Schools keep asking us for a small tracked robot to teach programming with, driven by an Arduino-type controller. It should follow a line of black tape about 20 mm wide, notice when it runs into something in front, and turn on the spot. Pupils swap sensors between lessons, so those must plug in without soldering. The body has to join up with the perforated building bricks the schools already own: 6.3 mm thick, 4.2 mm holes on a 6.3 mm grid, outer holes 4.7 mm from the edge.

It lives on desks and classroom floors. Keep it within 170 mm long, 145 wide and 105 high, and under 500 g with its cells in, so it fits the storage trays and small hands. I'd like at least 0.25 m/s on the flat, and it must ride over a 3 mm mat edge without bellying. Power is 6 V from ordinary AA cells, enough for a 90 minute double lesson. The cell compartment has to satisfy IEC 62115: opened only with a tool, and its screws stay with the door. Somebody will lean a flat hand on top, so allow 50 N there. Somebody will also hold a track still while it's driving, and that mustn't wreck it.

We'd make 2,000 a year. It's a cheap product bought in class sets, so cost matters a lot. We're a small plastics shop: simple moulds are fine, but there's no money for press dies, and assembly is by hand on a bench with no skilled fitting.

# The design

## What the classroom asks of it

- **Hand on top:** 50 N plus 4.6 N of weight, over four wheels, is about 14 N each.
- **Turning on the spot:** with 63 mm of track on the floor, tracks 105.6 mm apart and friction of 0.6, each track needs 0.6 × 4.6 × 63 / 4 / 105.6 = 0.4 N.
- **Held track:** the motor stalls, so gears and wiring must survive full stall torque and current.
- **Bricks:** the 6.3 mm grid sets the frame. Ten pitches give a 63 mm wheelbase.

## Fitting drive and cells between the tracks

The gearbox lids stand 36.4 mm apart, and that gap decides most of the layout.

| Choice | Taken | Rejected, and why |
|---|---|---|
| Cells | Two over two, 32 mm wide | Four in a row: 4 × 14.5 = 58 mm, wider than the gap |
| Motors | Crosswise above the cells, one ahead of the middle and one behind | End to end: 2 × 27 = 54 mm, also too long |
| Drive | Gearbox amidships, geared to both axles | Gearbox on each rear axle: the same unit turned round would put one motor 12 mm behind the axle, through the frame's rear plate. Amidships it serves both sides |
| Track | Snap-together moulded links | One-piece belt: a mould for a 234 mm loop, and one tear scraps the track |

The motor axes are 24.3 mm apart, so the 20 mm cans pass with 4.3 mm between them.

## Motor to floor

Each side has a size 130 motor: 9,600 rpm free at 6 V, 4.2 N mm stalled. The reduction is 3.6 × 3.6 × 4 = 51.8, which gives 185 rpm. Twelve teeth of 9 mm lay down 108 mm a turn, so free speed is 0.33 m/s.

| Torque at the sprockets, per side | N m |
|---|---|
| Turning on the spot, 0.4 N × 17.4 mm | 0.007 |
| Track slipping on the floor, 1.4 N × 17.4 mm | 0.024 |
| Rated, a third of stall | 0.048 |
| Stalled, 4.2 N mm × 51.8 × 0.66 | 0.144 |

Under the robot's own weight the tracks slip long before the motor stalls. A held track stalls it, and so can a hand leaning on the cover. I leave out a slip clutch. At stall the last gearbox mesh carries about 16 N, or 16 / (4 × 0.5 × 0.3) = 27 MPa in the pinion teeth, under half of acetal's yield near 65 MPa. Each motor has a resettable fuse that holds 0.35 A against a 1 A stall.

Outside the case, three equal gears of 25 teeth and module 1.25 link the gearbox to both axles. Their pitch diameter is 31.25 mm and the bricks set the centres at 31.5 mm, so they run with a little slack. The middle gear's teeth are 2.2 mm wide, which leaves 2.7 mm to the links as room for the lower run to bow in a curve. Each sprocket is pegged into its gear, so the axles carry no torque.

## Axles and cover under a leaning hand

Each axle runs in a beam hole and in a wing of the gear lid, 18.5 mm apart between centres. The track's middle is 13.5 mm outside the beam's. With 14 N per wheel, the worst section is the 3.3 mm square just inside the beam: 154 N mm / 4.3 mm³ = 36 MPa. A 50 N push on one of the cover's corner screws puts about 41 N on the nearest axle, some 105 MPa. Acetal yields near 65 MPa and would bend, so the axles are steel, which yields above 200 MPa. That costs machining and about 12 g.

Under a spread 50 N a 2 mm cover would sag about 2.5 mm at its middle, and the display's pins stand 2.2 mm below it. The cover is 3 mm thick, which cuts the sag to 2.5 × (2/3)³ = 0.7 mm and adds about 6 g.

## Sensing the line and the wall

Two reflective sensors look down 30.6 mm apart and straddle the tape. Their lenses stand 6.6 mm above the floor. Two lever switches guard the front corners. Every sensor board has a four-way handset jack, a cheap connector that latches and needs no tool.

## Power and leads

A snap with a fuse feeds the screw terminal on the main board. The power button switches the supply to the motor driver as well as to the 5 V converter, so it stops the drives. Four flat leads run down between the front arms to the sensors. Battery and motor leads are gripped in slits in the battery box's ribs.

The box opens downward. Its door has two necked screws that turn into brass inserts, and nylon washers keep them in the door.

## What gets moulded, cut and bought

At 2,000 kits a year simple moulds pay, most of all for the 104,000 links.

| Pieces | Material | Process and what it asks |
|---|---|---|
| Beams, plates, angle beams, deck strips | ABS | Moulded, parted at mid-thickness; the bricks' recessed faces keep walls thin |
| Track links | Acetal | Moulded, with a slide each side for the eyes |
| Sprockets, axle gears | ABS | Moulded; gates kept off the seating faces |
| Axles | Steel | Turned and milled from 4 mm bar by a machine shop, then zinc-plated |
| Bushes | TPE | Moulded; they grip the axles' squares |
| Gear case and lid, battery box and door | ABS | Moulded, drafted; slides for the case's ledge and the box's bosses |
| Motor pinion, output wheel | PA6 | Moulded |
| Compound gears | Acetal | Moulded |
| Base plate, cover | Acrylic | Laser-cut from 2 mm and 3 mm sheet; no tooling |
| Button rods | HDPE | Turned from bar |
| Main, floor and bump boards | FR4 | Etched, drilled and soldered |

Motors, gear pins, cell holder, snap, switches, sensors, jacks, controller module, display and fasteners are bought.

## Bench order, and getting back in

1. Press the pins into each gear case and drop in the gears. Snap the motor into the lid, fit its pinion and screw the lid on.
2. Press on the side beam, then the axle beam with its axles. Fit the axle gears.
3. Join both sides with the front and rear plates and press on the deck strips. Press the battery box up onto the lids' pegs and screw it between the plates.
4. Add nose and sensors, then base plate, main board, standoffs, button rods and cover.
5. Snap 26 links round each pair of sprockets, slide the set onto the axles and push on the outer bushes.
6. Plug in the leads, load the cells and close the door.

A track comes off by pulling two bushes. The cell holder draws out downward and unplugs.

## Check against the brief

| Target | Verdict |
|---|---|
| 170 × 145 × 105 mm | Met: about 150 × 129 × 91 |
| Under 500 g | About 470 g estimated, bumper bar not counted; to be weighed |
| 0.25 m/s | 0.33 free at 6 V, but 0.25 at 4.5 V; to be tested with real track drag and half-spent cells, and the reduction lowered if it falls short |
| Turning on the spot | Met by calculation: 0.007 N m against 0.048 rated |
| 3 mm mat edge | Met: 4.6 mm under the battery door |
| 90 minutes | About 1.5 Ah / 0.6 A = 2.5 h; to be tested |
| 20 mm tape | Spacing suits it; sensor height to be tested |
| Notices a bump in front | Partly missed, see below |
| Plug-in sensors | Met, though a screw and lock nut also hold each sensor board |
| School bricks | Sizes met: 6.3 mm thick, 4.2 mm holes (5.6 in a beam's middle) on a 6.3 mm grid, 4.7 mm to the edge. The pegs are 0.08 mm over the hole; their grip is to be tried in the schools' own bricks |
| IEC 62115 door | Tool-opened with captive screws; to be tested |
| 50 N flat hand | Axles and cover hold by calculation; missed at a corner, where the robot tips, and at the button rods, see below; cover sag to be tested |
| Held track | Teeth hold a steady stall by calculation; repeated sudden grabs and the fuse to be tested |
| No press dies, unskilled bench | Dies met: no piece we make is stamped. Unskilled assembly isn't shown: soldering and the hot-set door inserts need jigs and a trial build |
| Low cost | Not costed: moulds, bought parts and bench time must be priced at 2,000 a year before release |

Weak spots, with what must change where they miss the brief:

- Square on to a wall, the floor boards touch 0.3 mm before the levers. The levers also end 47 mm from the centreline while the tracks reach 64 mm, so they guard only part of each corner. A bar as wide as the tracks must ride on both levers, ahead of the floor boards by more than the levers' switching stroke; it uses some of the 20 mm of spare length, and its guides are to be worked out. Neither the bar nor the shorter button rods are in the model below yet; the bar must be before moulds are ordered.
- The cover's corner screws lie 5.8 mm beyond the axles, so a 50 N push on one of them tips the robot onto two wheels. The steel axles take it, but the tipping stays: does the brief's flat hand reach the very corner?
- The button rods stand about 3 mm above the cover, so a flat hand presses them too. It can switch the robot off, and it loads the switches. They must be shortened until the cover, even as it sags, takes the hand before any switch works; the length has to be tried with small fingers.
- The reflective sensors are strongest a few millimetres from the floor, closer than I can hang them and still clear mat edges. If they can't tell tape from floor at 6.6 mm, their spacers or the sensor type must change.
- The two compound gears mesh acetal on acetal and depend on their grease. A life test must show the wear; if it is too much, the second gear goes to PA6 and the output wheel to acetal.

design.py (build123d, millimetres) builds the pieces and their assembly, and ends with product, the parts list, where each made piece names the folder of its shop programs. Its other words: bodies: what moves as one, the first standing still; joins: how the copies of a body hold; joints: a tree, each at 0 in the pose drawn; stops: copies that meet at the end of a range; loops: pins that close a linkage; couples: gears, screws, belts and cables; rolls: how it runs on the floor; cables: drawn only; order: each copy with the way it comes from, and how far; show: about six seconds of the product at work; along: threaded on before the wire is fixed; yearly: how many are made in a year; spec: the ratings, loads, sizes and flows of such a product; drives: what moves each axis. Part 1 of 3:

FILE: design.py
"""A brick-built tracked teaching robot with an Arduino controller.

x points to the rear, y to the robot's right, z up; the origin is on the floor, midway between the axles.
"""
from math import acos, atan2, cos, degrees, hypot, pi, radians, sin, tan

from build123d import *


DRAFT = 0.6
SHUT_OFF = 3  # the draft where the halves of a mould close on each other
ROOT_FILLET, ROOM_CORNER = 0.7, 1.1  # inside corners of the mouldings: half a wall at a floor or web, and between two walls at the mouth
LEAD_IN = 0.3
ON_TOP = (Align.CENTER, Align.CENTER, Align.MIN)
BELOW = (Align.CENTER, Align.CENTER, Align.MAX)
SIDES = (-1, 1)  # left, right
KNURL_SEAT = 1.96  # for a 2 mm pin or shaft that is knurled to 2.2 where it is pressed in; the knurls are drawn plain

# Brick system
PITCH = 6.3
BRICK = 6.3  # thickness
EDGE = 4.7  # outer holes to the edge
HOLE = 4.2
WIDE_HOLE = 5.6  # the middle hole of a beam
RING_WALL = 1.1
RIM = 1.1
RECESS = 1.9
PEG = HOLE + 0.08  # across its four narrow corners, which grip as crush ribs; brick moulds hold 0.02
PEG_FLATS = 3.5
PEG_LENGTH = 3.1
HOLES = 11
PLATE_ROWS = 3
REACH = (HOLES - 1) / 2 * PITCH  # middle hole to end hole
BEAM_END = REACH + EDGE
ARM_ANGLE = 45
ARM_LOWER, ARM_UPPER = 7, 5  # holes in each leg
ARM_KNEE_LOWER, ARM_KNEE_UPPER = 5.2, 6.0  # knee to the first hole of each leg
STRIP = (70, BRICK, 3.1)
STRIP_STEP = (0.25, 0.8)  # the rebate along its edges

# Track
LINK_PITCH = 9
PAD = (8.6, 23.2, 1.7)
PAD_BACK = 5.8  # above the hinge line
PAD_SHIFT = 1.2  # toward the cheeks
TREAD = 0.5
TREAD_WIDTH = 2
LINK_PIN = 2  # moulded across the bars; the sprockets pull on its middle, and its ends are the studs of the hinge
LINK_EYE = LINK_PIN + 0.2
LINK_STUD, STUD_BEVEL = 0.65, 34  # each stud stands so far in the next link's cheek, which springs over its bevel
LINK_LEAD = (0.4, 0.9)  # a chamfer on each bar leads the teeth in
LINK_KNUCKLE = 2.1  # radius round a pin
LINK_BAR = 1.3
LINK_POCKET = 4.4  # between the bars
LINK_PLAY = 0.2
LINK_SWING = (-3, 90)  # of a hinge: backward until the pads meet, and toward the wheel
LINK_HEIGHT = PAD_BACK + PAD[2] + TREAD

# Sprockets, axles and axle gears
SPROCKET_TEETH = 12
SPROCKET_STEP = 360 / SPROCKET_TEETH
SPROCKET_PITCH_R = LINK_PITCH / 2 / sin(pi / SPROCKET_TEETH)
SPROCKET_TIP_R = 20.5
SPROCKET_TOOTH_WIDTH, SPROCKET_TIP_WIDTH = 3.9, 2.4  # the teeth taper from the pitch circle
SPROCKET_RIM = 29
SPROCKET_WIDTH = 9
SPROCKET_BOSSES = 6
SPROCKET_PEGS = 2  # on its inner face; pressed into its gear, so that no torque passes through the axle
BOSS_CIRCLE = 1.5 * PITCH
SPROCKET_DRAFT = 1
SPROCKET_TURN = 6
WHEEL_WALL = 1.35
WHEEL_WEB = 2
HUB = 7
AXLE_FLATS, AXLE_CORNER = 3.3, 0.85  # its square lengths, under sprocket and bushes
AXLE_JOURNAL, AXLE_TAIL, AXLE_PLAY = 4, 3.2, 0.2  # it runs round in the beam and in the gear lid
AXLE_SLIP, BUSH_GRIP = 0.12, 0.3  # the wheels slide on, and the soft bushes keep them there
BUSH = (8.8, 5)
AXLE_GEAR = (1.25, 25)  # module, teeth
AXLE_GEAR_FACE, AXLE_GEAR_RIM = 3.6, 1.6
AXLE_GEAR_TOOTH_WIDTH, AXLE_GEAR_CONE = 2.2, (13, 13.8)  # the rim narrows between these radii on the track's side, so that a run that bows in a curve passes the teeth
AXLE_GEAR_HUB, AXLE_GEAR_BACK = 5.6, 0.3  # the hub stands out toward the sprocket, which keeps the teeth clear of the links
END_FLOAT = 0.2
AXLE_STUB = 0.9  # beyond the outer bush
GEAR_BOSSES = 4
GEAR_BORE, AXLE_GEAR_HUB_D = (4.1, 5.05), 8.2  # flats and corners: it centres on an axle's journal, or is pressed on the output square
GATE_PAD, GATE_PAD_R = 2, 4.9  # beside the gear's hub: the gate's vestige stands in the sprocket's recess, off the faces that seat
GATE_PAD_ANGLE = SPROCKET_STEP / 2 + 180 / GEAR_BOSSES
SPROCKET_POST = AXLE_GEAR_HUB - AXLE_GEAR_BACK - AXLE_GEAR_FACE  # under each peg, out to the gear's face
RUN_LINKS = round(2 * REACH / LINK_PITCH)
LINKS = SPROCKET_TEETH + 2 * RUN_LINKS

# Gearbox
MODULE = 0.5
PINION_TEETH, WHEEL_TEETH, OUTPUT_TEETH = 10, 36, 40
SHIFT = 0.35
RATIO = (WHEEL_TEETH / PINION_TEETH) ** 2 * OUTPUT_TEETH / PINION_TEETH
STAGE_ANGLES = (62, 168, 126)  # output to second gear, second to first, first to motor
CASE_HALF, CASE_RADIUS = 2 * PITCH + EDGE, 2.2
CASE_BOTTOM, CASE_LEDGE, CASE_TOP = -12.8, 4 * PITCH - EDGE, 33.8
CASE_STEP, CASE_DEPTH, CASE_WALL = 8.2, 16.6, 1.4
LID_FACE = CASE_DEPTH + CASE_WALL
CASE_SCREWS = {(-12.3, -7.8): 180, (12.3, -7.8): 0, (12.3, 28.8): 0, (1.5, 28.8): 90}  # each with the way to the wall that its rib meets
CASE_BOSS, CASE_BOSS_TOP, CASE_BOSS_CORE = 4.4, 14.4, (2.3, 7.5)
CASE_SCREW, CASE_SCREW_SEAT = (2.2, 6.5), 16.1  # thread-forming screw for plastics
CASE_RIB = (4.3, 1.3)  # from the screw's axis
LID_PILOT, LID_CLEARANCE, LID_COUNTERBORE = 6.9, 2.5, 4.5
LID_LOBE, LID_LOBE_SHIFT = (15.6, 19), 4  # it carries the motor's overhang
WING_ROOT, WING_BEARING = 7, (6.4, 4)  # a wing of the lid gives each axle its inner bearing: the boss's diameter and height
FOOT, FOOT_Y = (62, 1.6, 4), CASE_BOTTOM - 1.9  # the flange along the lid's lower edge, and its underside
FOOT_PEG_X, FOOT_PEG_Z = 27, 15.6  # two pegs under it tie this side to the battery box
CASE_SOCKETS, SOCKET_BAR = [k * PITCH for k in range(-2, 3)], (4.5, 8)  # the bar that holds them: depth under the ledge, height
LEDGE_POCKET, LEDGE_POCKET_Z = (2.2, 1.1), 1.45  # beside the sockets, as on a brick's face
LEDGE_POCKETS = [side * x for side in SIDES for x in (PITCH / 2, 1.5 * PITCH, CASE_HALF - 2.2)]
CASE_PEGS = [(k * PITCH, 0) for k in (-2, -1, 1, 2)] + [(k * PITCH, CASE_LEDGE - EDGE) for k in SIDES]
CASE_PIP, CASE_PIP_Y = (1.4, 2), CASE_LEDGE - 1.1  # above the two upper pegs
GEAR_PIN, PIN_BOSS = 2, 4.2
PIN_SLIP, PIN_RUN = 0.1, 0.12  # in lid and gear; as close as teeth of this module need
GEAR_PINS = ((1.9, 16), (3.9, 14))  # foot and length: second gear, first gear; each is pressed to the floor of a blind seat
WHEEL_FACE, PINION_FACE, OUTPUT_FACE = 2.4, 5, 4
GEAR_RIM, GEAR_WEB, GEAR_HUB = 2, 1.5, 4.8  # the rim is measured in from the pitch circle
SECOND_Z, FIRST_Z, OUTPUT_Z = 5.6, 8.6, 6
JOURNAL, JOURNAL_PLAY, JOURNAL_BOSS = 5.3, 0.15, 7.8  # of the output wheel's shaft, in case and lid
OUTPUT_HUB_Z, LID_BEARING_Z = 3, 13.6
SHAFT_BORE, SQUARE_GRIP = 2.9, 0.1  # the shaft is hollow; at its shoulder, its drafted square is so much wider than the middle gear's bore
SHAFT_WASHER = (6, 2.7)
SQUARE_SHORT = 0.6  # the square ends so far under the washer, which leaves room for the gate's vestige
MOTOR = (20, 15, 25)  # size 130: across, over the flats, long
MOTOR_NOSE, MOTOR_TAIL, MOTOR_SHAFT = (6, 1.6), (10, 2), (2, 9.5)
MOTOR_SHAFT_ROOM = 2.6
MOTOR_TABS = (6, 4)
MOTOR_PINION_Z, MOTOR_PINION_FACE = 11.9, 4.2
SADDLE_HEIGHT, SADDLE_GAP, MOTOR_PLAY = 8, 9, 0.15
HOOK_WIDTH, HOOK_WALL, HOOK_BARB, HOOK_NOSE = 7.2, 1.8, 0.75, 2.2  # two tapered arms of the lid catch behind the can
HOOK_WINDOW = 3.4  # under each hook and as wide as its root, for the steel that forms it

# Battery box
HOLDER = (57, 32, 29.5)  # four AA cells, two over two
SNAP_STEP, SNAP_STUD, SNAP_SOCKET, SNAP_HEIGHT = 12.7, 5.7, 8.4, 3  # IEC 60086 6LR61 snap: the plus is the stud, so it goes on one way only
SNAP, SNAP_GAP = (25, 12.5, 2), 3.5  # the lead's half, and how far it stands off the holder
CELL, CELL_BAY = (14.3, 50.3), 14.6  # IEC 60086 LR6, 14.5 at most
CELL_STEP = (14.9, 15.1)
BOX_WALL = 1.3
BOX_TOP = 37.5
BOX_CEILING = BOX_TOP - BOX_WALL
HOLDER_PLAY = 0.6
BOX_MOUTH = BOX_CEILING - HOLDER[2] - HOLDER_PLAY
BOX_BAY = 5.8  # behind the holder: the snap, its fuse and slack in its leads, so that the holder is drawn out and unplugged
BOX_X = 2.4
HOLDER_X = BOX_X - BOX_BAY / 2
BOX_ROOM = (HOLDER[0] + 2 * HOLDER_PLAY + BOX_BAY, HOLDER[1] + 1)  # at its mouth
BOX_STOP, BOX_STOP_X = (1.7, 2.8), HOLDER_X + (HOLDER[0] + HOLDER_PLAY) / 2  # two ribs keep the holder out of the bay
CELL_FUSE = (0.9, 12, 4.5)
BOX_EAR = (6.8, 5)  # ring and neck; four of them take the gear lids' pegs
BOX_POST_X, BOX_POST, BOX_POST_CORE = 27, 6, 3.4
BOX_SCREW_Y, BOX_BOSS = 2 * PITCH, (5.8, 9.2)
BOX_SCREW, POST_SCREW, BOX_PILOT = (2.9, 13), (2.9, 9.5), 2.2  # thread-forming screws for plastics
POST_HEAD = 9.5  # the length above its hollow
BULKHEAD = (1.6, 34)  # braces each post
POST_RIB = (8.2, 8)  # behind the rear post: length, height
LEAD_GRIP = (1.1, 3)  # a slit that squeezes a pair of leads, as their strain relief
MOTOR_GRIP_Y, BATTERY_GRIP_X = 14, 32.7
BOX_LEAD_AT, BOX_LEAD_HOLE = (32, 6.5), 3.6
DOOR_THICK, DOOR_BOSS, DOOR_SCREW_X = 1.5, 8.4, BOX_ROOM[0] / 2 + 6
DOOR_EAR, DOOR_COUNTERBORE, DOOR_SEAT, DOOR_WEB = 9, 6.2, 2.6, 1.2
DOOR_SCREW, DOOR_NECK = 10, (2.2, 6.4)  # captive, as IEC 62115 asks of a battery door
RETAINER = (5, 2.4)
DOOR_POCKET = RETAINER[0] - 0.08  # the retaining washer is pressed to its floor; above that it takes the thread of an undone screw
LUG_FLOOR = 1.2  # the screw draws the insert against it
LUG_NECK = (6, 3)
LUG_GUSSET = (2.4, 1.5, 10)
INSERT = (4, 4)  # brass, M3
DOOR_LUG = LUG_FLOOR + INSERT[1]

# Controller
BOARD = (81, 66, 1.6)
CORNER = (37.3, 29.7)
PLATE = (81, 67, 2)
PLATE_RADIUS = 3
COVER_THICK = 3  # a leaning hand must not bend it down to the display's pins
STANDOFF = 18
NUT, LOCK_NUT, WASHER, SCREW_HEAD = 2.4, 4, 0.5, 2.4
M3_CLOSE, M3_CLEAR = 3.2, 3.4  # drilled; cut or moulded
COVER_NOTCH = (-16, 7, -21)  # from x, to x, in to y
COVER_SLOT = (20.3, -23.3, 10.5, 5.6)
LEAD_SLOT = (19.5, -27.5, 8, 8)  # in the base plate
ROD, ROD_GUIDE = 5.2, 5.8
ROD_BORE, ROD_MOUTH = (3.6, 2.5), 3.9
PLUNGER = 3.5
ROD_BARB, ROD_BARB_Z = (PLUNGER - 0.08, 0.3), 1  # a ring in the bore behind a long ramp, which grips the plunger and goes on with a finger's push
BUTTONS = {"reset": (-28, -29.3), "input": (-28, 29.3), "power": (29.8, -28.6)}
KEY_BODY, KEY_ROD_Z, KEY_ROD, KEY_TRAVEL = 3.6, 6.2, 17.5, 0.25
POWER_BASE, POWER_CAP, POWER_ROD_Z, POWER_ROD = 3, 4.5, 10.3, 14
POWER_TRAVEL, POWER_LATCHED = 1.5, 1
JACK = (13.4, 10, 14)  # 4P4C handset jack
JACK_X, JACK_STEP = -40.3, 14
JACK_PINS = [(9 + k % 2 * 2.54, (k - 1.5) * 1.27) for k in range(4)]  # from its mouth
JACK_PEGS, JACK_PEG = [(6, side * JACK[1] / 2) for side in SIDES], 2  # the holes for its two mounting pegs
PLUG = (12.8, 7.6, 6.5)  # 4P4C handset plug
PLUG_Z, PLUG_OUT = 3.6, 3
LEAD = (4.8, 2.2)  # flat four-core lead
HEADER = 2.54
PROCESSOR, PROCESSOR_AT, PROCESSOR_Z = (17.8, 33, 1.2), (-6.5, -4), 5.5  # Arduino Pro Mini
DISPLAY, DISPLAY_AT, DISPLAY_Z = (27.6, 26.6, 1.2), (19.3, 0.5), 12.6  # 0.96 inch OLED
DISPLAY_PINS_X = 12.3
LINK_JACK, LINK_JACK_AT = (15.6, 15, 13), (-3, 25.6)  # 8P8C
LINK_JACK_PEGS, LINK_JACK_PEG = [(side * 11.43 / 2, 2.95) for side in SIDES], 3.2
TERMINAL, TERMINAL_AT, TERMINAL_STEP = (10.2, 7.4, 10), (20.3, -23.6), 5
LEAD_HOLES, LEAD_HOLE = ((17.3, -31), (21.3, -31)), 2
MOTOR_HEADER_AT, MOTOR_PIN_Z = (37, 13.5), 3.9
MOTOR_PLUG, MOTOR_PLUG_X = (14, 5.1, 2.5), 2.6
WIRE = 1.3

# Sensors; each board has its screw at the origin and its jack toward +x
SENSOR_WIDTH, SENSOR_REAR = 14, 17
FLOOR_FRONT, BUMP_FRONT = -16, -7
FLOOR_SPLAY, BUMP_SPLAY = 14, 24
FLOOR_Y, BUMP_Y = 2 * PITCH, REACH
SENSOR_SPACER = (6, 2)
SENSOR_JACK_X = SENSOR_REAR + 0.2
OPTIC, OPTIC_X, OPTIC_STEP = (5.8, 10.2, 3.8), -11.2, 5.5  # TCRT5000L, whose long leads reach through spacers and board
OPTIC_SPACER, OPTIC_DRILL = (4, 11.5), 0.8
TOOLING_AT, TOOLING_HOLE = (-14.2, -5.2), 1.2
OPTIC_LEADS = [(OPTIC_X + a * HEADER / 2, b * OPTIC_STEP / 2) for a in SIDES for b in SIDES]
SWITCH = (6.2, 12.8, 5.8)
SWITCH_X, SWITCH_Z, SWITCH_PINS = BUMP_FRONT - 0.1, BOARD[2] + 0.2, 5.08
LEVER_ROOT, LEVER_ANGLE, LEVER_LENGTH, LEVER_TRAVEL = (-6.6, 5.6), 28, 12, 18


def polar(r, angle, about=(0, 0)):
    return (about[0] + r * cos(radians(angle)), about[1] + r * sin(radians(angle)))


def row(count, step=PITCH):
    return [(k - (count - 1) / 2) * step for k in range(count)]


def level(z):
    return Plane.XY.offset(z)


def drafted(r, length):
    """A radius after that length of draft."""
    return r + length * tan(radians(DRAFT))


def lead_in_hole(d, depth=None):
    """The tool for a hole that goes down from z = 0, with a lead-in at its mouth."""
    with BuildPart() as tool:
        Cylinder(d / 2, depth or CASE_DEPTH, align=BELOW)
        Cone(d / 2, d / 2 + LEAD_IN / 2, LEAD_IN, align=BELOW)
    return tool.part


def drafted_pocket(outline, depth):
    """The tool for a drafted pocket that goes down from z = 0, with a fillet round its floor."""
    with BuildPart() as tool:
        extrude(outline, amount=-depth)
        draft(faces().filter_by(Axis.Z, reverse=True), Plane.XY.reverse(), DRAFT)
        fillet(edges().group_by(Axis.Z)[0], ROOT_FILLET)
    return tool.part


SECOND_AT = polar(MODULE * (OUTPUT_TEETH + PINION_TEETH) / 2, STAGE_ANGLES[0])
FIRST_AT = polar(MODULE * (WHEEL_TEETH + PINION_TEETH) / 2, STAGE_ANGLES[1], SECOND_AT)
MOTOR_AT = polar(MODULE * (WHEEL_TEETH + PINION_TEETH) / 2, STAGE_ANGLES[2], FIRST_AT)
CORNERS = [(a * CORNER[0], b * CORNER[1]) for a in SIDES for b in SIDES]

# Places in the robot
LOWEST_PIN = 270 + SPROCKET_TURN - SPROCKET_STEP / 2
AXLE_Z = LINK_HEIGHT - SPROCKET_PITCH_R * sin(radians(LOWEST_PIN))
BEAM_Z = AXLE_Z + 4 * PITCH
PLATE_X = BEAM_END + BRICK / 2
ARM_X = PLATE_X + BRICK / 2 + EDGE
CROSS_X = ARM_X + EDGE + BRICK / 2
NOSE_X, NOSE_Z = CROSS_X + BRICK / 2 + EDGE + PITCH, AXLE_Z - PITCH
SENSOR_Z = NOSE_Z + BRICK / 2 + SENSOR_SPACER[1]
AXLE_BEAM_Y = BEAM_END + BRICK / 2
HUB_Y = BEAM_END + BRICK + END_FLOAT
GEAR_Y = HUB_Y + AXLE_GEAR_BACK + AXLE_GEAR_FACE / 2
TRACK_Y = HUB_Y + AXLE_GEAR_HUB + SPROCKET_WIDTH / 2
AXLE_END = TRACK_Y + SPROCKET_WIDTH / 2 + BUSH[1] + AXLE_STUB
DECK_Z = BEAM_Z + EDGE + STRIP[2]
BASE_Z = DECK_Z + SCREW_HEAD  # the controller stands on the heads of its corner screws
BOARD_Z = BASE_Z + PLATE[2] + NUT + WASHER
PARTS_Z = BOARD_Z + BOARD[2]
COVER_Z = PARTS_Z + STANDOFF
BOX_SCREW_Z = BEAM_Z - 2 * PITCH
EAR_Y, EAR_TOP = BEAM_END - FOOT_PEG_Z, AXLE_Z + FOOT_Y


# ---------------------------------------------------------------- bricks
def peg():
    """A square peg with round corners, along +x from a brick's edge."""
    with BuildPart() as part:
        for x, less in ((PEG_LENGTH - 2 * LEAD_IN, 0), (PEG_LENGTH, 2 * LEAD_IN)):
            with BuildSketch(Plane.YZ.offset(x)):
                Circle((PEG - less) / 2)
                Rectangle(PEG_FLATS - less, PEG_FLATS - less, mode=Mode.INTERSECT)
        loft(ruled=True)
        extrude(faces().sort_by(Axis.X)[0], amount=PEG_LENGTH - 2 * LEAD_IN + RIM / 2)
    return part.part


def brick(outline, holes, wide_holes, pegs):
    """A rim and a ring round each hole on a middle web, with pegs at (point, direction) on its edge."""
    one_peg = peg()
    sizes = [(at, WIDE_HOLE if at in wide_holes else HOLE) for at in holes]
    with BuildPart() as part:
        with BuildSketch() as plan:
            Polygon(*outline, align=None)
        extrude(amount=BRICK / 2)
        draft(faces().filter_by(Axis.Z, reverse=True), Plane.XY, DRAFT)
        with BuildSketch(level(BRICK / 2)):
            add(plan.sketch)
            offset(amount=-RIM, kind=Kind.INTERSECTION)
            for at, d in sizes:
                with Locations(at):
                    Circle(d / 2 + RING_WALL, mode=Mode.SUBTRACT)
        extrude(amount=-RECESS, mode=Mode.SUBTRACT)
        for d in {d for _, d in sizes}:
            with Locations([(*at, BRICK / 2) for at, size in sizes if size == d]):
                CounterSinkHole(d / 2, d / 2 + LEAD_IN / 2, counter_sink_angle=60)
        mirror(about=Plane.XY)
        with Locations([Location((*at, 0), angle) for at, angle in pegs]):
            add(one_peg)
    return part.part


def straight_brick(rows, wide_holes):
    """Pegs stand at every second hole, and alternate between opposite edges."""
    xs, ys = row(HOLES), row(rows)
    top = ys[-1] + EDGE
    pegs = [((x, top), 90) for x in xs[::2]] + [((x, -top), -90) for x in xs[1::2]]
    pegs += [((BEAM_END, y), 0) for y in ys[::2]] + [((-BEAM_END, y), 180) for y in ys[1::2] or ys]
    outline = [(-BEAM_END, -top), (BEAM_END, -top), (BEAM_END, top), (-BEAM_END, top)]
    return brick(outline, [(x, y) for x in xs for y in ys], wide_holes, pegs)


def make_beam():
    return straight_brick(1, [(0, 0)])


def make_plate():
    return straight_brick(PLATE_ROWS, [])


def make_angle_beam():
    """The origin is the knee; the lower leg runs down -y, the upper one leans toward -x."""
    lean = 90 + ARM_ANGLE
    lower = [(0, -ARM_KNEE_LOWER - k * PITCH) for k in range(ARM_LOWER)]
    upper = [polar(ARM_KNEE_UPPER + k * PITCH, lean) for k in range(ARM_UPPER)]
    foot, tip = lower[-1][1] - EDGE, polar(EDGE, lean, upper[-1])
    mitre = EDGE * tan(radians(ARM_ANGLE / 2))
    outline = [(-EDGE, foot), (EDGE, foot), (EDGE, mitre), polar(EDGE, lean - 90, tip), polar(EDGE, lean + 90, tip), (-EDGE, -mitre)]
    pegs = [((0, foot), -90), (tip, lean)]
    for leg, outward in ((lower, 0), (upper, lean - 90)):
        for k, hole in enumerate(leg):
            way = outward + 180 * (k % 2)
            pegs.append((polar(EDGE, way, hole), way))
    return brick(outline, lower + upper, [lower[ARM_LOWER // 2], upper[ARM_UPPER // 2]], pegs)


def make_deck_strip():
    length, width, thick = STRIP
    with BuildPart() as part:
        with BuildSketch():
            RectangleRounded(length, width, 0.5)
        extrude(amount=thick / 2 - STRIP_STEP[1])
        with BuildSketch():
            RectangleRounded(length - 2 * STRIP_STEP[0], width - 2 * STRIP_STEP[0], 0.4)
        extrude(amount=thick / 2)
        with Locations((0, 0, thick / 2)), GridLocations(PITCH, 0, HOLES, 1):
            CounterSinkHole(HOLE / 2, HOLE / 2 + LEAD_IN / 2, counter_sink_angle=60)
        mirror(about=Plane.XY)
    return part.part


# ---------------------------------------------------------------- track and wheels
def tread_pattern():
    """A zigzag across the pad, with a triangle in each bay."""
    swing, bay = PAD[0] / 2 - 1.3, PAD[1] / 4 - 0.3
    half = TREAD_WIDTH / 2 * hypot(2 * swing, bay) / bay
    line = [(swing if k % 2 else -swing, k * bay) for k in range(-2, 3)]
    with BuildSketch() as tread:
        Polygon(*[(x + half, y) for x, y in line], *[(x - half, y) for x, y in line[::-1]], align=None)
        for k in range(-2, 3):
            with Locations((0, k * bay)):
                Polygon((0, 0), (3.6, -2.9), (3.6, 2.9), align=None, rotation=180 * k)
        Rectangle(PAD[0] - 0.8, PAD[1] - 1.3, mode=Mode.INTERSECT)
    return tread.sketch


def pad_outline():
    with BuildSketch() as outline, Locations((LINK_PITCH / 2 + PAD_SHIFT, 0)):
        RectangleRounded(PAD[0], PAD[1], 0.8)
    return outline.sketch


def link_side_outline():
    """Two knuckles and the web up to the pad, seen from the side."""
    start, end = (LINK_PITCH / 2 + PAD_SHIFT + side * PAD[0] / 2 for side in SIDES)
    with BuildSketch() as outline:
        with Locations((LINK_PITCH / 2, 0)):
            SlotCenterToCenter(LINK_PITCH, 2 * LINK_KNUCKLE)
        Polygon((start - 0.5, 0), (end + 0.5, 0), (end, PAD_BACK), (start, PAD_BACK), align=None)
    return outline.sketch


def make_track_link():
    """The origin is in its pin; the cheeks lie one pitch along +x and snap over the next link's studs, and the pad faces +z."""
    r, middle = LINK_KNUCKLE, LINK_PITCH / 2 + PAD_SHIFT
    bar, cheek = LINK_POCKET / 2, LINK_POCKET / 2 + LINK_BAR + LINK_PLAY
    crank, tip = (LINK_PITCH / 2 - 1.2, LINK_PITCH / 2 + 1.2), cheek + LINK_STUD
    pad, tread, side_view = pad_outline(), tread_pattern(), link_side_outline()
    with BuildPart() as part:
        with BuildSketch(Plane.XY.reverse().offset(-PAD_BACK)):  # bar, crank and cheek, seen from the wheel
            Polygon((-3, bar), (crank[1], bar), (crank[1], cheek), (12, cheek), (12, cheek + LINK_BAR), (crank[0], cheek + LINK_BAR), (crank[0], bar + LINK_BAR), (-3, bar + LINK_BAR), align=None)
        extrude(amount=PAD_BACK + r + 1)
        draft(faces().filter_by(Axis.Z, reverse=True), Plane.XY.reverse().offset(-PAD_BACK), DRAFT)
        extrude(Plane.XZ * side_view, amount=PAD[1], both=True, mode=Mode.INTERSECT)
        with Locations(Plane.XZ):
            Cylinder(LINK_PIN / 2, tip, align=ON_TOP)
            with Locations((LINK_PITCH, 0)):
                Hole(LINK_EYE / 2)
        with BuildSketch(Plane.YZ):  # the stud's bevel, toward the pad
            Polygon((-tip, LINK_PIN / 2 - LINK_STUD / tan(radians(STUD_BEVEL))), (-tip, LINK_PIN / 2), (-cheek, LINK_PIN / 2), align=None)
        extrude(amount=LINK_PIN, both=True, mode=Mode.SUBTRACT)
        with BuildSketch(Plane.YZ):  # the bar's chamfer
            Polygon((-bar, LINK_LEAD[1] - r), (-bar, -r), (-bar - LINK_LEAD[0], -r), align=None)
        extrude(amount=crank[1], both=True, mode=Mode.SUBTRACT)
        mirror(about=Plane.XZ)
        extrude(pad.moved(Pos(Z=PAD_BACK)), amount=PAD[2])
        extrude(tread.moved(Pos(middle, 0, PAD_BACK + PAD[2])), amount=TREAD)
    return part.part


def hinge_points(turn=0):
    """(x, z) of every pin of a track about the middle of the wheelbase, when the sprockets have turned so far ahead.

    They go along the floor and round the rear, then back along the top and round the front. The upper run is taut
    """
    start, floor_z = polar(SPROCKET_PITCH_R, LOWEST_PIN, (-REACH, 0))
    pins = []
    for k in range(LINKS):
        upper, pitches = divmod((k + turn / SPROCKET_STEP) % LINKS, LINKS / 2)
        x, z = start + pitches * LINK_PITCH, floor_z
        if x > -start:
            x, z = polar(SPROCKET_PITCH_R, LOWEST_PIN + (pitches - RUN_LINKS) * SPROCKET_STEP, (REACH, 0))
        pins.append((-x, -z) if upper else (x, z))
    return pins


def axle_section(more=0.0):
    """A square with round corners, which passes through a brick's hole."""
    with BuildSketch() as section:
        RectangleRounded(AXLE_FLATS + more, AXLE_FLATS + more, AXLE_CORNER + more / 2)
    return section.sketch


def axle_bore(low, high, fit):
    """The room for an axle, with a lead-in at each mouth."""
    rows = ((low, LEAD_IN), (low + LEAD_IN, fit), (high - LEAD_IN, fit), (high, LEAD_IN))
    sections = [axle_section(more).moved(Pos(Z=z)) for z, more in rows]
    with BuildPart() as part:
        loft(sections[:2], ruled=True)
        extrude(sections[1], amount=high - low - 2 * LEAD_IN)
        loft(sections[2:], ruled=True)
    return part.part


def make_axle():
    """z is the distance from the robot's middle: a tail in the gear lid, a square for the inner bush, the journal in beam and gear, and the outer square."""
    section, tail, journal = axle_section(), BEAM_END - LID_FACE + LEAD_IN, BEAM_END - END_FLOAT
    inner, outer = BEAM_END - CASE_DEPTH + WING_BEARING[1] + 2 * END_FLOAT, HUB_Y + AXLE_GEAR_HUB
    with BuildPart() as part:
        extrude(section.moved(Pos(Z=inner)), amount=AXLE_END - inner)
        with Locations((0, 0, tail)):
            Cylinder(AXLE_TAIL / 2, inner - tail, align=ON_TOP)
        chamfer(edges().group_by(Axis.Z)[0] + edges().group_by(Axis.Z)[-1], LEAD_IN)
        with Locations((0, 0, journal)):
            Cylinder(AXLE_JOURNAL / 2, outer - journal, align=ON_TOP)
    return part.part


def make_bush():
    bore = axle_bore(-BUSH[1] / 2, BUSH[1] / 2, -BUSH_GRIP)
    with BuildPart() as part:
        Cylinder(BUSH[0] / 2, BUSH[1])
        fillet(edges().filter_by(GeomType.CIRCLE), 0.4)
        add(bore, mode=Mode.SUBTRACT)
    return part.part


def web_boss(r):
    """A boss on the sprocket's web, with a fillet round its root."""
    with BuildPart() as part:
        Cylinder(r + 2 * ROOT_FILLET, WHEEL_WEB / 2, align=ON_TOP)
        Cone(r, r - SPROCKET_WIDTH / 2 * tan(radians(SPROCKET_DRAFT)), SPROCKET_WIDTH / 2, align=ON_TOP)
        fillet(edges().filter_by(GeomType.CIRCLE).group_by(Axis.Z)[1].sort_by(SortBy.RADIUS)[0], ROOT_FILLET)
    return part.part


def make_sprocket():
    """A tooth points along +x, and the pegs along -z."""
    step, seat, land = SPROCKET_STEP, LINK_PIN / 2 + 0.2, 1.6
    one_peg, post = peg(), SPROCKET_POST
    bore = [axle_section(AXLE_SLIP + more).moved(Pos(Z=z)) for z, more in ((0, 0), (SPROCKET_WIDTH / 2 - LEAD_IN, 0.1), (SPROCKET_WIDTH / 2, 0.1 + LEAD_IN))]
    bosses = [polar(BOSS_CIRCLE, step / 2 + k * 360 / SPROCKET_BOSSES) for k in range(SPROCKET_BOSSES)]
    hub, boss = web_boss(HUB / 2), web_boss(HOLE / 2 + RING_WALL)
    with BuildPart() as part:
        with BuildSketch():
            with BuildLine():
                for k in range(SPROCKET_TEETH):
                    gap = (k + 0.5) * step
                    before, root, after = (polar(seat, gap + turn, polar(SPROCKET_PITCH_R, gap)) for turn in (-120, 180, 120))
                    Polyline(polar(SPROCKET_TIP_R, k * step - land), polar(SPROCKET_TIP_R, k * step + land), before)
                    ThreePointArc(before, root, after)
                    Line(after, polar(SPROCKET_TIP_R, (k + 1) * step - land))
            make_face()
            Circle(SPROCKET_RIM / 2 - WHEEL_WALL / 2, mode=Mode.SUBTRACT)
        extrude(amount=SPROCKET_TOOTH_WIDTH / 2)
        with BuildSketch(Plane.XZ):  # the teeth's taper
            Polygon((SPROCKET_PITCH_R, SPROCKET_TOOTH_WIDTH / 2), (SPROCKET_TIP_R + 0.1, SPROCKET_TIP_WIDTH / 2), (SPROCKET_TIP_R + 0.1, SPROCKET_TOOTH_WIDTH / 2), align=None)
        revolve(axis=Axis.Z, mode=Mode.SUBTRACT)
        Cylinder(SPROCKET_RIM / 2 - WHEEL_WALL / 2, WHEEL_WEB / 2, align=ON_TOP)
        with BuildSketch(Plane.XZ):  # rim
            with Locations((SPROCKET_RIM / 2 - WHEEL_WALL / 2, 0)):
                Trapezoid(WHEEL_WALL, SPROCKET_WIDTH / 2, 90 - SPROCKET_DRAFT, align=(Align.CENTER, Align.MIN))
        revolve(axis=Axis.Z)
        fillet([edge for edge in edges().filter_by(GeomType.CIRCLE) if edge.is_closed and edge.is_interior], ROOT_FILLET)
        add(hub)
        with Locations(bosses):
            add(boss)
            Cone(HOLE / 2 - 0.07, HOLE / 2, SPROCKET_WIDTH / 2, align=ON_TOP, mode=Mode.SUBTRACT)
        loft(bore, ruled=True, mode=Mode.SUBTRACT)
        mirror(about=Plane.XY)
        for at in bosses[::SPROCKET_BOSSES // SPROCKET_PEGS]:  # these bosses run on to the gear's face, and are bored from outside
            foot = HOLE / 2 + RING_WALL - SPROCKET_WIDTH / 2 * tan(radians(SPROCKET_DRAFT))
            with Locations((*at, -SPROCKET_WIDTH / 2)):
                Cone(drafted(foot, -post), foot, post, align=BELOW)
                Cylinder(HOLE / 2 + RING_WALL / 2, SPROCKET_WIDTH / 2, align=ON_TOP)
                Cone(HOLE / 2 - 0.14, HOLE / 2 - 0.07, SPROCKET_WIDTH / 2, align=ON_TOP, mode=Mode.SUBTRACT)
                with Locations(Location((0, 0, -post), (0, 90, 0))):
                    add(one_peg)
    return part.part


def gear_outline(module, teeth, shift=0.0):
    """Involute teeth of 20 degrees, thinned for moulding, and topped where a shift would point them; one lies along +x."""
    pressure, pitch_r = radians(20), module * teeth / 2
    base, tip, root = pitch_r * cos(pressure), pitch_r + module * min(1 + shift, 1.3), pitch_r - module * (1.25 - shift)
    thickness = module * (pi / 2 + 2 * shift * tan(pressure) - 0.08)

    def half_angle(r):
        roll = acos(base / max(r, base))
        return degrees(thickness / 2 / pitch_r + tan(pressure) - pressure - tan(roll) + roll)

    start = base if base > root + 0.1 * module else root
    radii, step = (start, (start + tip) / 2, tip), 360 / teeth
    with BuildSketch() as outline:
        with BuildLine():
            for k in range(teeth):
                rising, falling = ([polar(r, k * step + way * half_angle(r)) for r in radii] for way in SIDES)
                ThreePointArc(*rising)
                Line(rising[-1], falling[-1])
                ThreePointArc(*falling[::-1])
                floor = [polar(root, k * step + half_angle(start)), polar(root, (k + 1) * step - half_angle(start))]
                Polyline(*([falling[0], *floor, polar(start, (k + 1) * step - half_angle(start))] if start > root else floor))
        make_face()
    return outline.sketch


def drive_square(flats, corners):
    with BuildSketch() as section:
        Circle(corners / 2)
        Rectangle(flats, flats, mode=Mode.INTERSECT)
    return section.sketch


def make_axle_gear():
    back, teeth = -AXLE_GEAR_FACE / 2 - AXLE_GEAR_BACK, gear_outline(*AXLE_GEAR)
    mouth, bore = (drive_square(GEAR_BORE[0] + more, GEAR_BORE[1] + more) for more in (LEAD_IN, 0))
    inside, tooth_z = AXLE_GEAR[0] * (AXLE_GEAR[1] / 2 - 1.25) - AXLE_GEAR_RIM, AXLE_GEAR_TOOTH_WIDTH - AXLE_GEAR_FACE / 2
    holes = [polar(BOSS_CIRCLE, SPROCKET_STEP / 2 + k * 360 / GEAR_BOSSES) for k in range(GEAR_BOSSES)]  # in line with a sprocket's pegs
    with BuildPart() as part:
        extrude(teeth, amount=AXLE_GEAR_FACE / 2, both=True)
        with BuildSketch(Plane.XZ):  # the room for the track's cheeks
            Polygon((AXLE_GEAR_CONE[0], AXLE_GEAR_FACE / 2), (AXLE_GEAR_CONE[1], tooth_z), (REACH, tooth_z), (REACH, AXLE_GEAR_FACE / 2), align=None)
        revolve(axis=Axis.Z, mode=Mode.SUBTRACT)
        with BuildSketch(level(WHEEL_WEB / 2), level(-AXLE_GEAR_FACE / 2)):
            Circle(inside)
            with Locations(holes):
                Circle(HOLE / 2 + RING_WALL, mode=Mode.SUBTRACT)
        extrude(amount=(AXLE_GEAR_FACE - WHEEL_WEB) / 2, mode=Mode.SUBTRACT)
        with Locations((0, 0, back)):
            Cylinder(AXLE_GEAR_HUB_D / 2, AXLE_GEAR_HUB, align=ON_TOP)
        with BuildSketch():
            SlotCenterPoint(polar(GATE_PAD_R / 2, GATE_PAD_ANGLE), polar(GATE_PAD_R, GATE_PAD_ANGLE), GATE_PAD)
        extrude(amount=back + AXLE_GEAR_HUB)
        with Locations([(*at, AXLE_GEAR_FACE / 2) for at in holes]):
            add(lead_in_hole(HOLE), mode=Mode.SUBTRACT)
        extrude(bore, amount=AXLE_GEAR_HUB, both=True, mode=Mode.SUBTRACT)
        loft([mouth.moved(Pos(Z=back)), bore.moved(Pos(Z=back + LEAD_IN))], ruled=True, mode=Mode.SUBTRACT)
    return part.part


# ---------------------------------------------------------------- gearbox, greased
def case_outline(top=CASE_TOP, inset=0.0, corner=CASE_RADIUS):
    with BuildSketch() as outline, Locations((0, (top + CASE_BOTTOM) / 2)):
        RectangleRounded(2 * (CASE_HALF - inset), top - CASE_BOTTOM - 2 * inset, corner)
    return outline.sketch


def screw_pilot(depth):
    """The tool for a case screw's hole, which goes down from z = 0."""
    r = 0.8 * CASE_SCREW[0] / 2
    with BuildPart() as tool:
        Cone(drafted(r, -depth), r, depth, align=BELOW)
        Cone(r - LEAD_IN / 2, r + LEAD_IN / 2, 2 * LEAD_IN, align=BELOW)
    return tool.part


def case_room():
    """The gear case's inside, before its bosses. It steps down from the back of the ledge, over the bar round the sockets, to the floor."""
    floors = ((CASE_TOP, CASE_STEP + CASE_WALL), (CASE_LEDGE, SOCKET_BAR[1]), (CASE_LEDGE - SOCKET_BAR[0] + CASE_WALL, CASE_WALL))
    pockets = [drafted_pocket(case_outline(top, CASE_WALL, ROOM_CORNER), CASE_DEPTH - z) for top, z in floors]
    with BuildPart() as part, Locations((0, 0, CASE_DEPTH)):
        add(pockets)
    return part.part


def case_ledge():
    """The room for the side beam, with five brick holes for its pegs and a pocket beside each."""
    height, face = CASE_TOP - CASE_LEDGE, Plane((0, CASE_LEDGE, 0), x_dir=(1, 0, 0), z_dir=(0, -1, 0))
    with BuildPart() as part:
        with BuildSketch(Plane.YZ):
            Polygon((CASE_LEDGE, 0), (CASE_TOP, 0), (CASE_TOP, drafted(CASE_STEP, height)), (CASE_LEDGE, CASE_STEP), align=None)
        extrude(amount=CASE_HALF, both=True)
        with Locations([Location((x, CASE_LEDGE, EDGE), (-90, 0, 0)) for x in CASE_SOCKETS]):
            add(lead_in_hole(HOLE, PEG_LENGTH + END_FLOAT))
        with BuildSketch(face), Locations([(x, LEDGE_POCKET_Z) for x in LEDGE_POCKETS]):
            Rectangle(*LEDGE_POCKET)
        extrude(amount=RECESS, taper=DRAFT)
    return part.part


def make_gear_case():
    whole, room, ledge, one_peg = case_outline(), case_room(), case_ledge(), peg()
    floor, ledge_floor, pilot = CASE_WALL / 2, CASE_STEP + CASE_WALL / 2, screw_pilot(CASE_BOSS_TOP - CASE_SCREW_SEAT + CASE_SCREW[1] + 0.5)
    with BuildPart() as part:
        extrude(whole.moved(Pos(Z=CASE_DEPTH)), amount=-CASE_DEPTH, taper=DRAFT)
        add(room, mode=Mode.SUBTRACT)
        with BuildSketch(level(floor)), Locations(FIRST_AT):  # the rib from the sockets' bar to the first gear's pin
            Rectangle(PIN_BOSS - 1, PIN_BOSS, align=(Align.CENTER, Align.MIN))
        extrude(amount=SOCKET_BAR[1] - floor, taper=DRAFT)
        add(ledge, mode=Mode.SUBTRACT)
        for at, to_wall in CASE_SCREWS.items():
            foot = floor if at[1] < CASE_LEDGE else ledge_floor
            with Locations((*at, foot)):
                Cone(drafted(CASE_BOSS / 2, CASE_BOSS_TOP - foot), CASE_BOSS / 2, CASE_BOSS_TOP - foot, align=ON_TOP)
            with BuildSketch(level(foot)), Locations(Location(at, to_wall)):
                Rectangle(*CASE_RIB, align=(Align.MIN, Align.CENTER))
            extrude(amount=CASE_BOSS_TOP - 0.5 - foot, taper=DRAFT)
            if foot == floor:
                with Locations(at):  # cored from outside
                    Cone(drafted(CASE_BOSS_CORE[0] / 2, CASE_BOSS_CORE[1]), CASE_BOSS_CORE[0] / 2, CASE_BOSS_CORE[1], align=ON_TOP, mode=Mode.SUBTRACT)
            with Locations((*at, CASE_BOSS_TOP)):
                add(pilot, mode=Mode.SUBTRACT)
        with Locations((0, 0, OUTPUT_HUB_Z - END_FLOAT)):  # output bearing
            Cylinder(JOURNAL_BOSS / 2, OUTPUT_HUB_Z - END_FLOAT - floor, align=BELOW)
            add(lead_in_hole(JOURNAL + JOURNAL_PLAY), mode=Mode.SUBTRACT)
        with Locations((*MOTOR_AT, CASE_STEP)):
            Cylinder(MOTOR_SHAFT_ROOM / 2, CASE_WALL, align=ON_TOP, mode=Mode.SUBTRACT)
        for at, gear_z, (pin_z, _) in zip((SECOND_AT, FIRST_AT), (SECOND_Z, FIRST_Z), GEAR_PINS):
            top = gear_z - END_FLOAT
            with Locations((*at, top)):
                Cone(drafted(PIN_BOSS / 2, top - floor), PIN_BOSS / 2, top - floor, align=BELOW)
                add(lead_in_hole(KNURL_SEAT, top - pin_z), mode=Mode.SUBTRACT)
        with Locations([Location((*at, 0), (0, 90, 0)) for at in CASE_PEGS]):
            add(one_peg)
        with Locations([(side * PITCH, CASE_PIP_Y) for side in SIDES]):
            Cylinder(CASE_PIP[0] / 2, CASE_PIP[1], align=BELOW)
    return part.part


def motor_outline(more=0.0):
    with BuildSketch() as outline:
        Circle(MOTOR[0] / 2 + more)
        Rectangle(2 * MOTOR[0], MOTOR[1] + 2 * more, mode=Mode.INTERSECT)
    return outline.sketch


HOOK_CATCH = LID_FACE + MOTOR[2] + MOTOR_PLAY
HOOK_ROOT = drafted(MOTOR[1] / 2 + MOTOR_PLAY, HOOK_CATCH - LID_FACE)  # the arms lean in by their draft
HOOK_PLACES = [Location(MOTOR_AT, turn) for turn in (0, 180)]


def hook_outline():
    """A hook seen from the motor: its edges lean with the steel that shuts along them."""
    with BuildSketch(Plane.XZ) as outline, Locations((0, CASE_DEPTH)):
        Trapezoid(HOOK_WIDTH, HOOK_CATCH + HOOK_NOSE - CASE_DEPTH, 90 - SHUT_OFF, align=(Align.CENTER, Align.MIN))
    return outline.sketch


def hook_window():
    """The room under a hook, from the lid's joint face up to the catch, about the motor's axis."""
    outer, lean, outline = drafted(HOOK_ROOT, CASE_WALL), (HOOK_CATCH - CASE_DEPTH) * tan(radians(SHUT_OFF)), hook_outline()
    with BuildPart() as part:
        with BuildSketch(Plane.YZ):
            Polygon((outer - HOOK_WINDOW, CASE_DEPTH), (outer, CASE_DEPTH), (MOTOR[1] / 2 + MOTOR_PLAY, HOOK_CATCH), (outer - HOOK_WINDOW + lean, HOOK_CATCH), align=None)
        extrude(amount=HOOK_WIDTH, both=True)
        extrude(outline, amount=MOTOR[1], both=True, mode=Mode.INTERSECT)
    return part.part


def motor_hook():
    """An arm along the can's flat, with a ramp and a square catch, about the motor's axis."""
    barb, end, back, outline = MOTOR[1] / 2 - HOOK_BARB, HOOK_CATCH + HOOK_NOSE, HOOK_ROOT + HOOK_WALL, hook_outline()
    with BuildPart() as part:
        with BuildSketch(Plane.YZ):
            Polygon((HOOK_ROOT, LID_FACE), (back, LID_FACE), (drafted(back, LID_FACE - end), end), (MOTOR[1] / 2 + LEAD_IN, end),
                    (barb, HOOK_CATCH + 0.5), (barb, HOOK_CATCH), (MOTOR[1] / 2 + MOTOR_PLAY, HOOK_CATCH), align=None)
        extrude(amount=HOOK_WIDTH, both=True)
        extrude(outline, amount=MOTOR[1], both=True, mode=Mode.INTERSECT)
    return part.part


def make_gear_lid():
    plate, can, saddle = case_outline(), motor_outline(MOTOR_PLAY), motor_outline(MOTOR_PLAY + CASE_WALL)
    hook, window, one_peg = motor_hook(), hook_window(), peg()
    bearings, half = [(side * REACH, 0) for side in SIDES], FOOT[0] / 2
    with BuildPart() as part:
        with BuildSketch(level(CASE_DEPTH)):
            add(plate)
            with Locations((MOTOR_AT[0] - LID_LOBE_SHIFT, MOTOR_AT[1])):
                RectangleRounded(*LID_LOBE, LID_LOBE_SHIFT)
            wing = [(half, FOOT_Y), (half, WING_BEARING[0] / 2 - 0.5), (CASE_HALF, WING_ROOT)]
            Polygon(*wing, *[(-x, y) for x, y in wing[::-1]], align=None)
            with Locations(bearings):
                Circle(WING_BEARING[0] / 2)
        extrude(amount=CASE_WALL)
        with BuildSketch(level(CASE_DEPTH)):  # the foot, and a rib up to each axle's bearing
            with Locations((0, FOOT_Y)):
                Rectangle(*FOOT[:2], align=(Align.CENTER, Align.MIN))
                with GridLocations(FOOT[0] - CASE_WALL, 0, 2, 1):
                    Rectangle(CASE_WALL, -FOOT_Y, align=(Align.CENTER, Align.MIN))
            with Locations(bearings):
                Circle(WING_BEARING[0] / 2)
        extrude(amount=-FOOT[2], taper=DRAFT)
        with Locations([Location((*at, CASE_DEPTH - WING_BEARING[1]), (180, 0, 0)) for at in bearings]):
            add(lead_in_hole(AXLE_TAIL + AXLE_PLAY), mode=Mode.SUBTRACT)
        with Locations([Location((side * FOOT_PEG_X, FOOT_Y, FOOT_PEG_Z), -90) for side in SIDES]):
            add(one_peg)
        with BuildSketch(level(LID_FACE)), Locations(MOTOR_AT):  # four corners that hold the can
            add(saddle)
            add(can, mode=Mode.SUBTRACT)
            Rectangle(2 * MOTOR[0], SADDLE_GAP, mode=Mode.SUBTRACT)
            Rectangle(HOOK_WIDTH + 2 * CASE_WALL, 2 * MOTOR[0], mode=Mode.SUBTRACT)
        extrude(amount=SADDLE_HEIGHT, taper=DRAFT)
        with Locations(HOOK_PLACES):
            add(window, mode=Mode.SUBTRACT)
            add(hook)
        with Locations([(*at, CASE_BOSS_TOP) for at in CASE_SCREWS]):  # these also pilot the lid in the case's corners
            Cone(LID_PILOT / 2 - LEAD_IN, LID_PILOT / 2, LEAD_IN, align=ON_TOP)
            with Locations((0, 0, LEAD_IN)):
                Cylinder(LID_PILOT / 2, CASE_DEPTH - CASE_BOSS_TOP - LEAD_IN, align=ON_TOP)
        with Locations([(*at, LID_FACE) for at in CASE_SCREWS]):
            CounterBoreHole(LID_CLEARANCE / 2, LID_COUNTERBORE / 2, LID_FACE - CASE_SCREW_SEAT, CASE_DEPTH)
        stack, pin_hole = PINION_FACE + WHEEL_FACE + END_FLOAT, GEAR_PIN + PIN_SLIP
        for at, tip, boss, bore, end in (((0, 0), LID_BEARING_Z, JOURNAL_BOSS, JOURNAL + JOURNAL_PLAY, CASE_DEPTH),
                                         (SECOND_AT, SECOND_Z + stack, PIN_BOSS, pin_hole, LID_FACE), (FIRST_AT, FIRST_Z + stack, PIN_BOSS, pin_hole, LID_FACE)):
            with Locations(Location((*at, tip), (180, 0, 0))):
                Cone(boss / 2, drafted(boss / 2, tip - CASE_DEPTH), CASE_DEPTH - tip, align=BELOW)
                add(lead_in_hole(bore, end - tip), mode=Mode.SUBTRACT)
        with Locations(Location((*SECOND_AT, CASE_DEPTH), STAGE_ANGLES[1])):  # the second pin's boss keeps only its far half, clear of the first wheel
            Box(PIN_BOSS, 2 * PIN_BOSS, PINION_FACE, align=(Align.MIN, Align.CENTER, Align.MAX), mode=Mode.SUBTRACT)
        with Locations(Location((*SECOND_AT, CASE_DEPTH), (180, 0, 0))):
            add(lead_in_hole(pin_hole), mode=Mode.SUBTRACT)
        with Locations((*MOTOR_AT, LID_FACE)):
            add(lead_in_hole(MOTOR_NOSE[0] + MOTOR_PLAY), mode=Mode.SUBTRACT)
    return part.part


def make_motor_pinion():
    teeth = gear_outline(MODULE, PINION_TEETH, SHIFT)
    with BuildPart() as part:
        extrude(teeth, amount=MOTOR_PINION_FACE)
        with Locations((0, 0, MOTOR_PINION_FACE)):
            add(lead_in_hole(KNURL_SEAT), mode=Mode.SUBTRACT)
    return part.part

def make_compound_gear():
    pinion, wheel = gear_outline(MODULE, PINION_TEETH, SHIFT), gear_outline(MODULE, WHEEL_TEETH, -SHIFT)
    with BuildPart() as part:
        extrude(pinion, amount=PINION_FACE)
        extrude(wheel.moved(Pos(Z=PINION_FACE)), amount=WHEEL_FACE)
        with BuildSketch(level(PINION_FACE + WHEEL_FACE)):
            Circle(MODULE * WHEEL_TEETH / 2 - GEAR_RIM)
            Circle(GEAR_HUB / 2, mode=Mode.SUBTRACT)
        extrude(amount=GEAR_WEB - WHEEL_FACE, mode=Mode.SUBTRACT)
        with Locations(Plane.XY.reverse()):
            add(lead_in_hole(GEAR_PIN + PIN_RUN), mode=Mode.SUBTRACT)
    return part.part


SQUARE_SHOULDER = BEAM_END - HUB_Y
SQUARE_END = SQUARE_SHOULDER - AXLE_GEAR_HUB + SQUARE_SHORT
SHAFT_END = CASE_DEPTH - END_FLOAT


def output_bore():
    """The hollow of the output wheel's shaft, from its inner end down to the screw's pilot hole."""
    depth = SHAFT_END - SQUARE_END - CASE_SCREW[1]
    with BuildPart() as part, Locations((0, 0, SHAFT_END)):
        Cone(drafted(SHAFT_BORE / 2, -depth), SHAFT_BORE / 2, depth, align=BELOW)
    return part.part


def make_output_wheel():
    """One moulding with its shaft, drawn in the gearbox's frame. The middle gear is pressed on its square, and a screw draws it to the shoulder."""
    teeth, bore, (flats, corners) = gear_outline(MODULE, OUTPUT_TEETH, -SHIFT), output_bore(), (size + SQUARE_GRIP for size in GEAR_BORE)
    taper = 2 * drafted(0, SQUARE_SHOULDER - SQUARE_END - LEAD_IN)
    square = [drive_square(flats - less, corners - less).moved(Pos(Z=z)) for z, less in ((SQUARE_END, LEAD_IN + taper), (SQUARE_END + LEAD_IN, taper), (SQUARE_SHOULDER, 0))]
    with BuildPart() as part:
        extrude(teeth.moved(Pos(Z=OUTPUT_Z)), amount=OUTPUT_FACE)
        with BuildSketch(level(OUTPUT_Z + OUTPUT_FACE)):
            Circle(MODULE * OUTPUT_TEETH / 2 - GEAR_RIM)
        extrude(amount=GEAR_WEB - OUTPUT_FACE, mode=Mode.SUBTRACT)
        with BuildSketch(Plane.XZ):  # the shaft and hub; only the two journals are straight
            Polygon((0, SQUARE_SHOULDER), (corners / 2, SQUARE_SHOULDER), (JOURNAL / 2, LEAD_IN), (JOURNAL / 2, OUTPUT_HUB_Z),
                    (drafted(HUB / 2, OUTPUT_HUB_Z - OUTPUT_Z), OUTPUT_HUB_Z), (HUB / 2, OUTPUT_Z), (drafted(JOURNAL / 2, LID_BEARING_Z - OUTPUT_Z), OUTPUT_Z),
                    (JOURNAL / 2, LID_BEARING_Z), (JOURNAL / 2, SHAFT_END), (0, SHAFT_END), align=None)
        revolve(axis=Axis.Z)
        chamfer(edges().group_by(Axis.Z)[-1], LEAD_IN)
        loft(square, ruled=True)
        add(bore, mode=Mode.SUBTRACT)
        with Locations(Location((0, 0, SQUARE_END), (180, 0, 0))):
            add(screw_pilot(CASE_SCREW[1]), mode=Mode.SUBTRACT)
    return part.part


def make_motor():
    """The front face is at z = 0 and the shaft points along -z."""
    can = motor_outline()
    with BuildPart() as part:
        extrude(can, amount=MOTOR[2])
        Cylinder(MOTOR_NOSE[0] / 2, MOTOR_NOSE[1], align=BELOW)
        with Locations((0, 0, MOTOR[2])):
            Cylinder(MOTOR_TAIL[0] / 2, MOTOR_TAIL[1], align=ON_TOP)
            with Locations([(side * MOTOR_TABS[0], MOTOR_TABS[1]) for side in SIDES]):
                Box(1.8, 0.4, 3, align=ON_TOP)
        with Locations((0, 0, MOTOR[2] + 1)):
            Cylinder(MOTOR_SHAFT[0] / 2 + 0.03, 2 * MOTOR[2], align=BELOW, mode=Mode.SUBTRACT)
        with Locations((0, 0, 3)):  # the room for the armature
            Cylinder(6.5, 15, align=ON_TOP, mode=Mode.SUBTRACT)
    return part.part


def make_motor_rotor():
    with BuildPart() as part:
        with Locations((0, 0, -MOTOR_SHAFT[1])):
            Cylinder(MOTOR_SHAFT[0] / 2, MOTOR_SHAFT[1] + MOTOR[2] + 0.8, align=ON_TOP)
        with Locations((0, 0, 3.2)):
            Cylinder(6.2, 14.6, align=ON_TOP)
    return part.part


def make_suppressor():
    """A disc capacitor across the motor's tabs, drawn in the motor's frame."""
    over = MOTOR[2] + MOTOR_TAIL[1] + 1.8
    with BuildPart() as part, Locations((0, MOTOR_TABS[1] + 0.45, over)):
        Box(2 * MOTOR_TABS[0] + 0.5, 0.5, 0.5, align=ON_TOP)
        with GridLocations(2 * MOTOR_TABS[0], 0, 2, 1):
            Box(0.5, 0.5, over - MOTOR[2] - 0.5, align=BELOW)
        with Locations((0, 0, 2)):
            Cylinder(2, 2, rotation=(90, 0, 0))
    return part.part


def gear_pin(length):
    with BuildPart() as part:
        Cylinder(GEAR_PIN / 2, length, align=ON_TOP)
        chamfer(edges().filter_by(GeomType.CIRCLE), 0.2)
    return part.part


# ---------------------------------------------------------------- battery
def box_outline(more=0.0):
    with BuildSketch() as outline:
        RectangleRounded(BOX_ROOM[0] + 2 * more, BOX_ROOM[1] + 2 * more, ROOM_CORNER + more)
    return outline.sketch


def box_room():
    pocket = drafted_pocket(box_outline(), BOX_CEILING - BOX_MOUTH)
    with BuildPart() as part, Locations(Location((BOX_X, 0, BOX_MOUTH), (180, 0, 0))):
        add(pocket)
    return part.part


def box_screw_places(end):
    return [Location((end * BEAM_END, side * BOX_SCREW_Y, BOX_SCREW_Z), (0, end * 90, 0)) for side in SIDES]


def box_screw_holes(end):
    """Pilot holes for the two screws through the plate at that end."""
    depth = BOX_SCREW[1] - WASHER - BRICK + 0.6
    with BuildPart() as part, Locations(box_screw_places(end)):
        Cone(BOX_PILOT / 2, drafted(BOX_PILOT / 2, depth), depth, align=BELOW)
    return part.part


def door_lug_outline(end):
    """The lug for the door's insert at that end."""
    with BuildSketch() as outline, Locations((BOX_X + end * DOOR_SCREW_X, 0)):
        Circle(INSERT[0])
        with Locations((-end * LUG_NECK[0] / 2, 0)):
            Rectangle(*LUG_NECK)
    return outline.sketch


def lug_gusset(end, z):
    """From that lug's top, running out into the end wall."""
    length, width, height = LUG_GUSSET
    wall_x = BOX_X + end * (BOX_ROOM[0] + BOX_WALL) / 2
    with BuildPart() as part:
        with BuildSketch(level(z)), Locations((wall_x + end * length / 2, 0)):
            Rectangle(length, width)
        with BuildSketch(level(z + height)), Locations((wall_x - end * LEAD_IN / 2, 0)):
            Rectangle(LEAD_IN, 2 * drafted(width / 2, -height))
        loft(ruled=True)
    return part.part
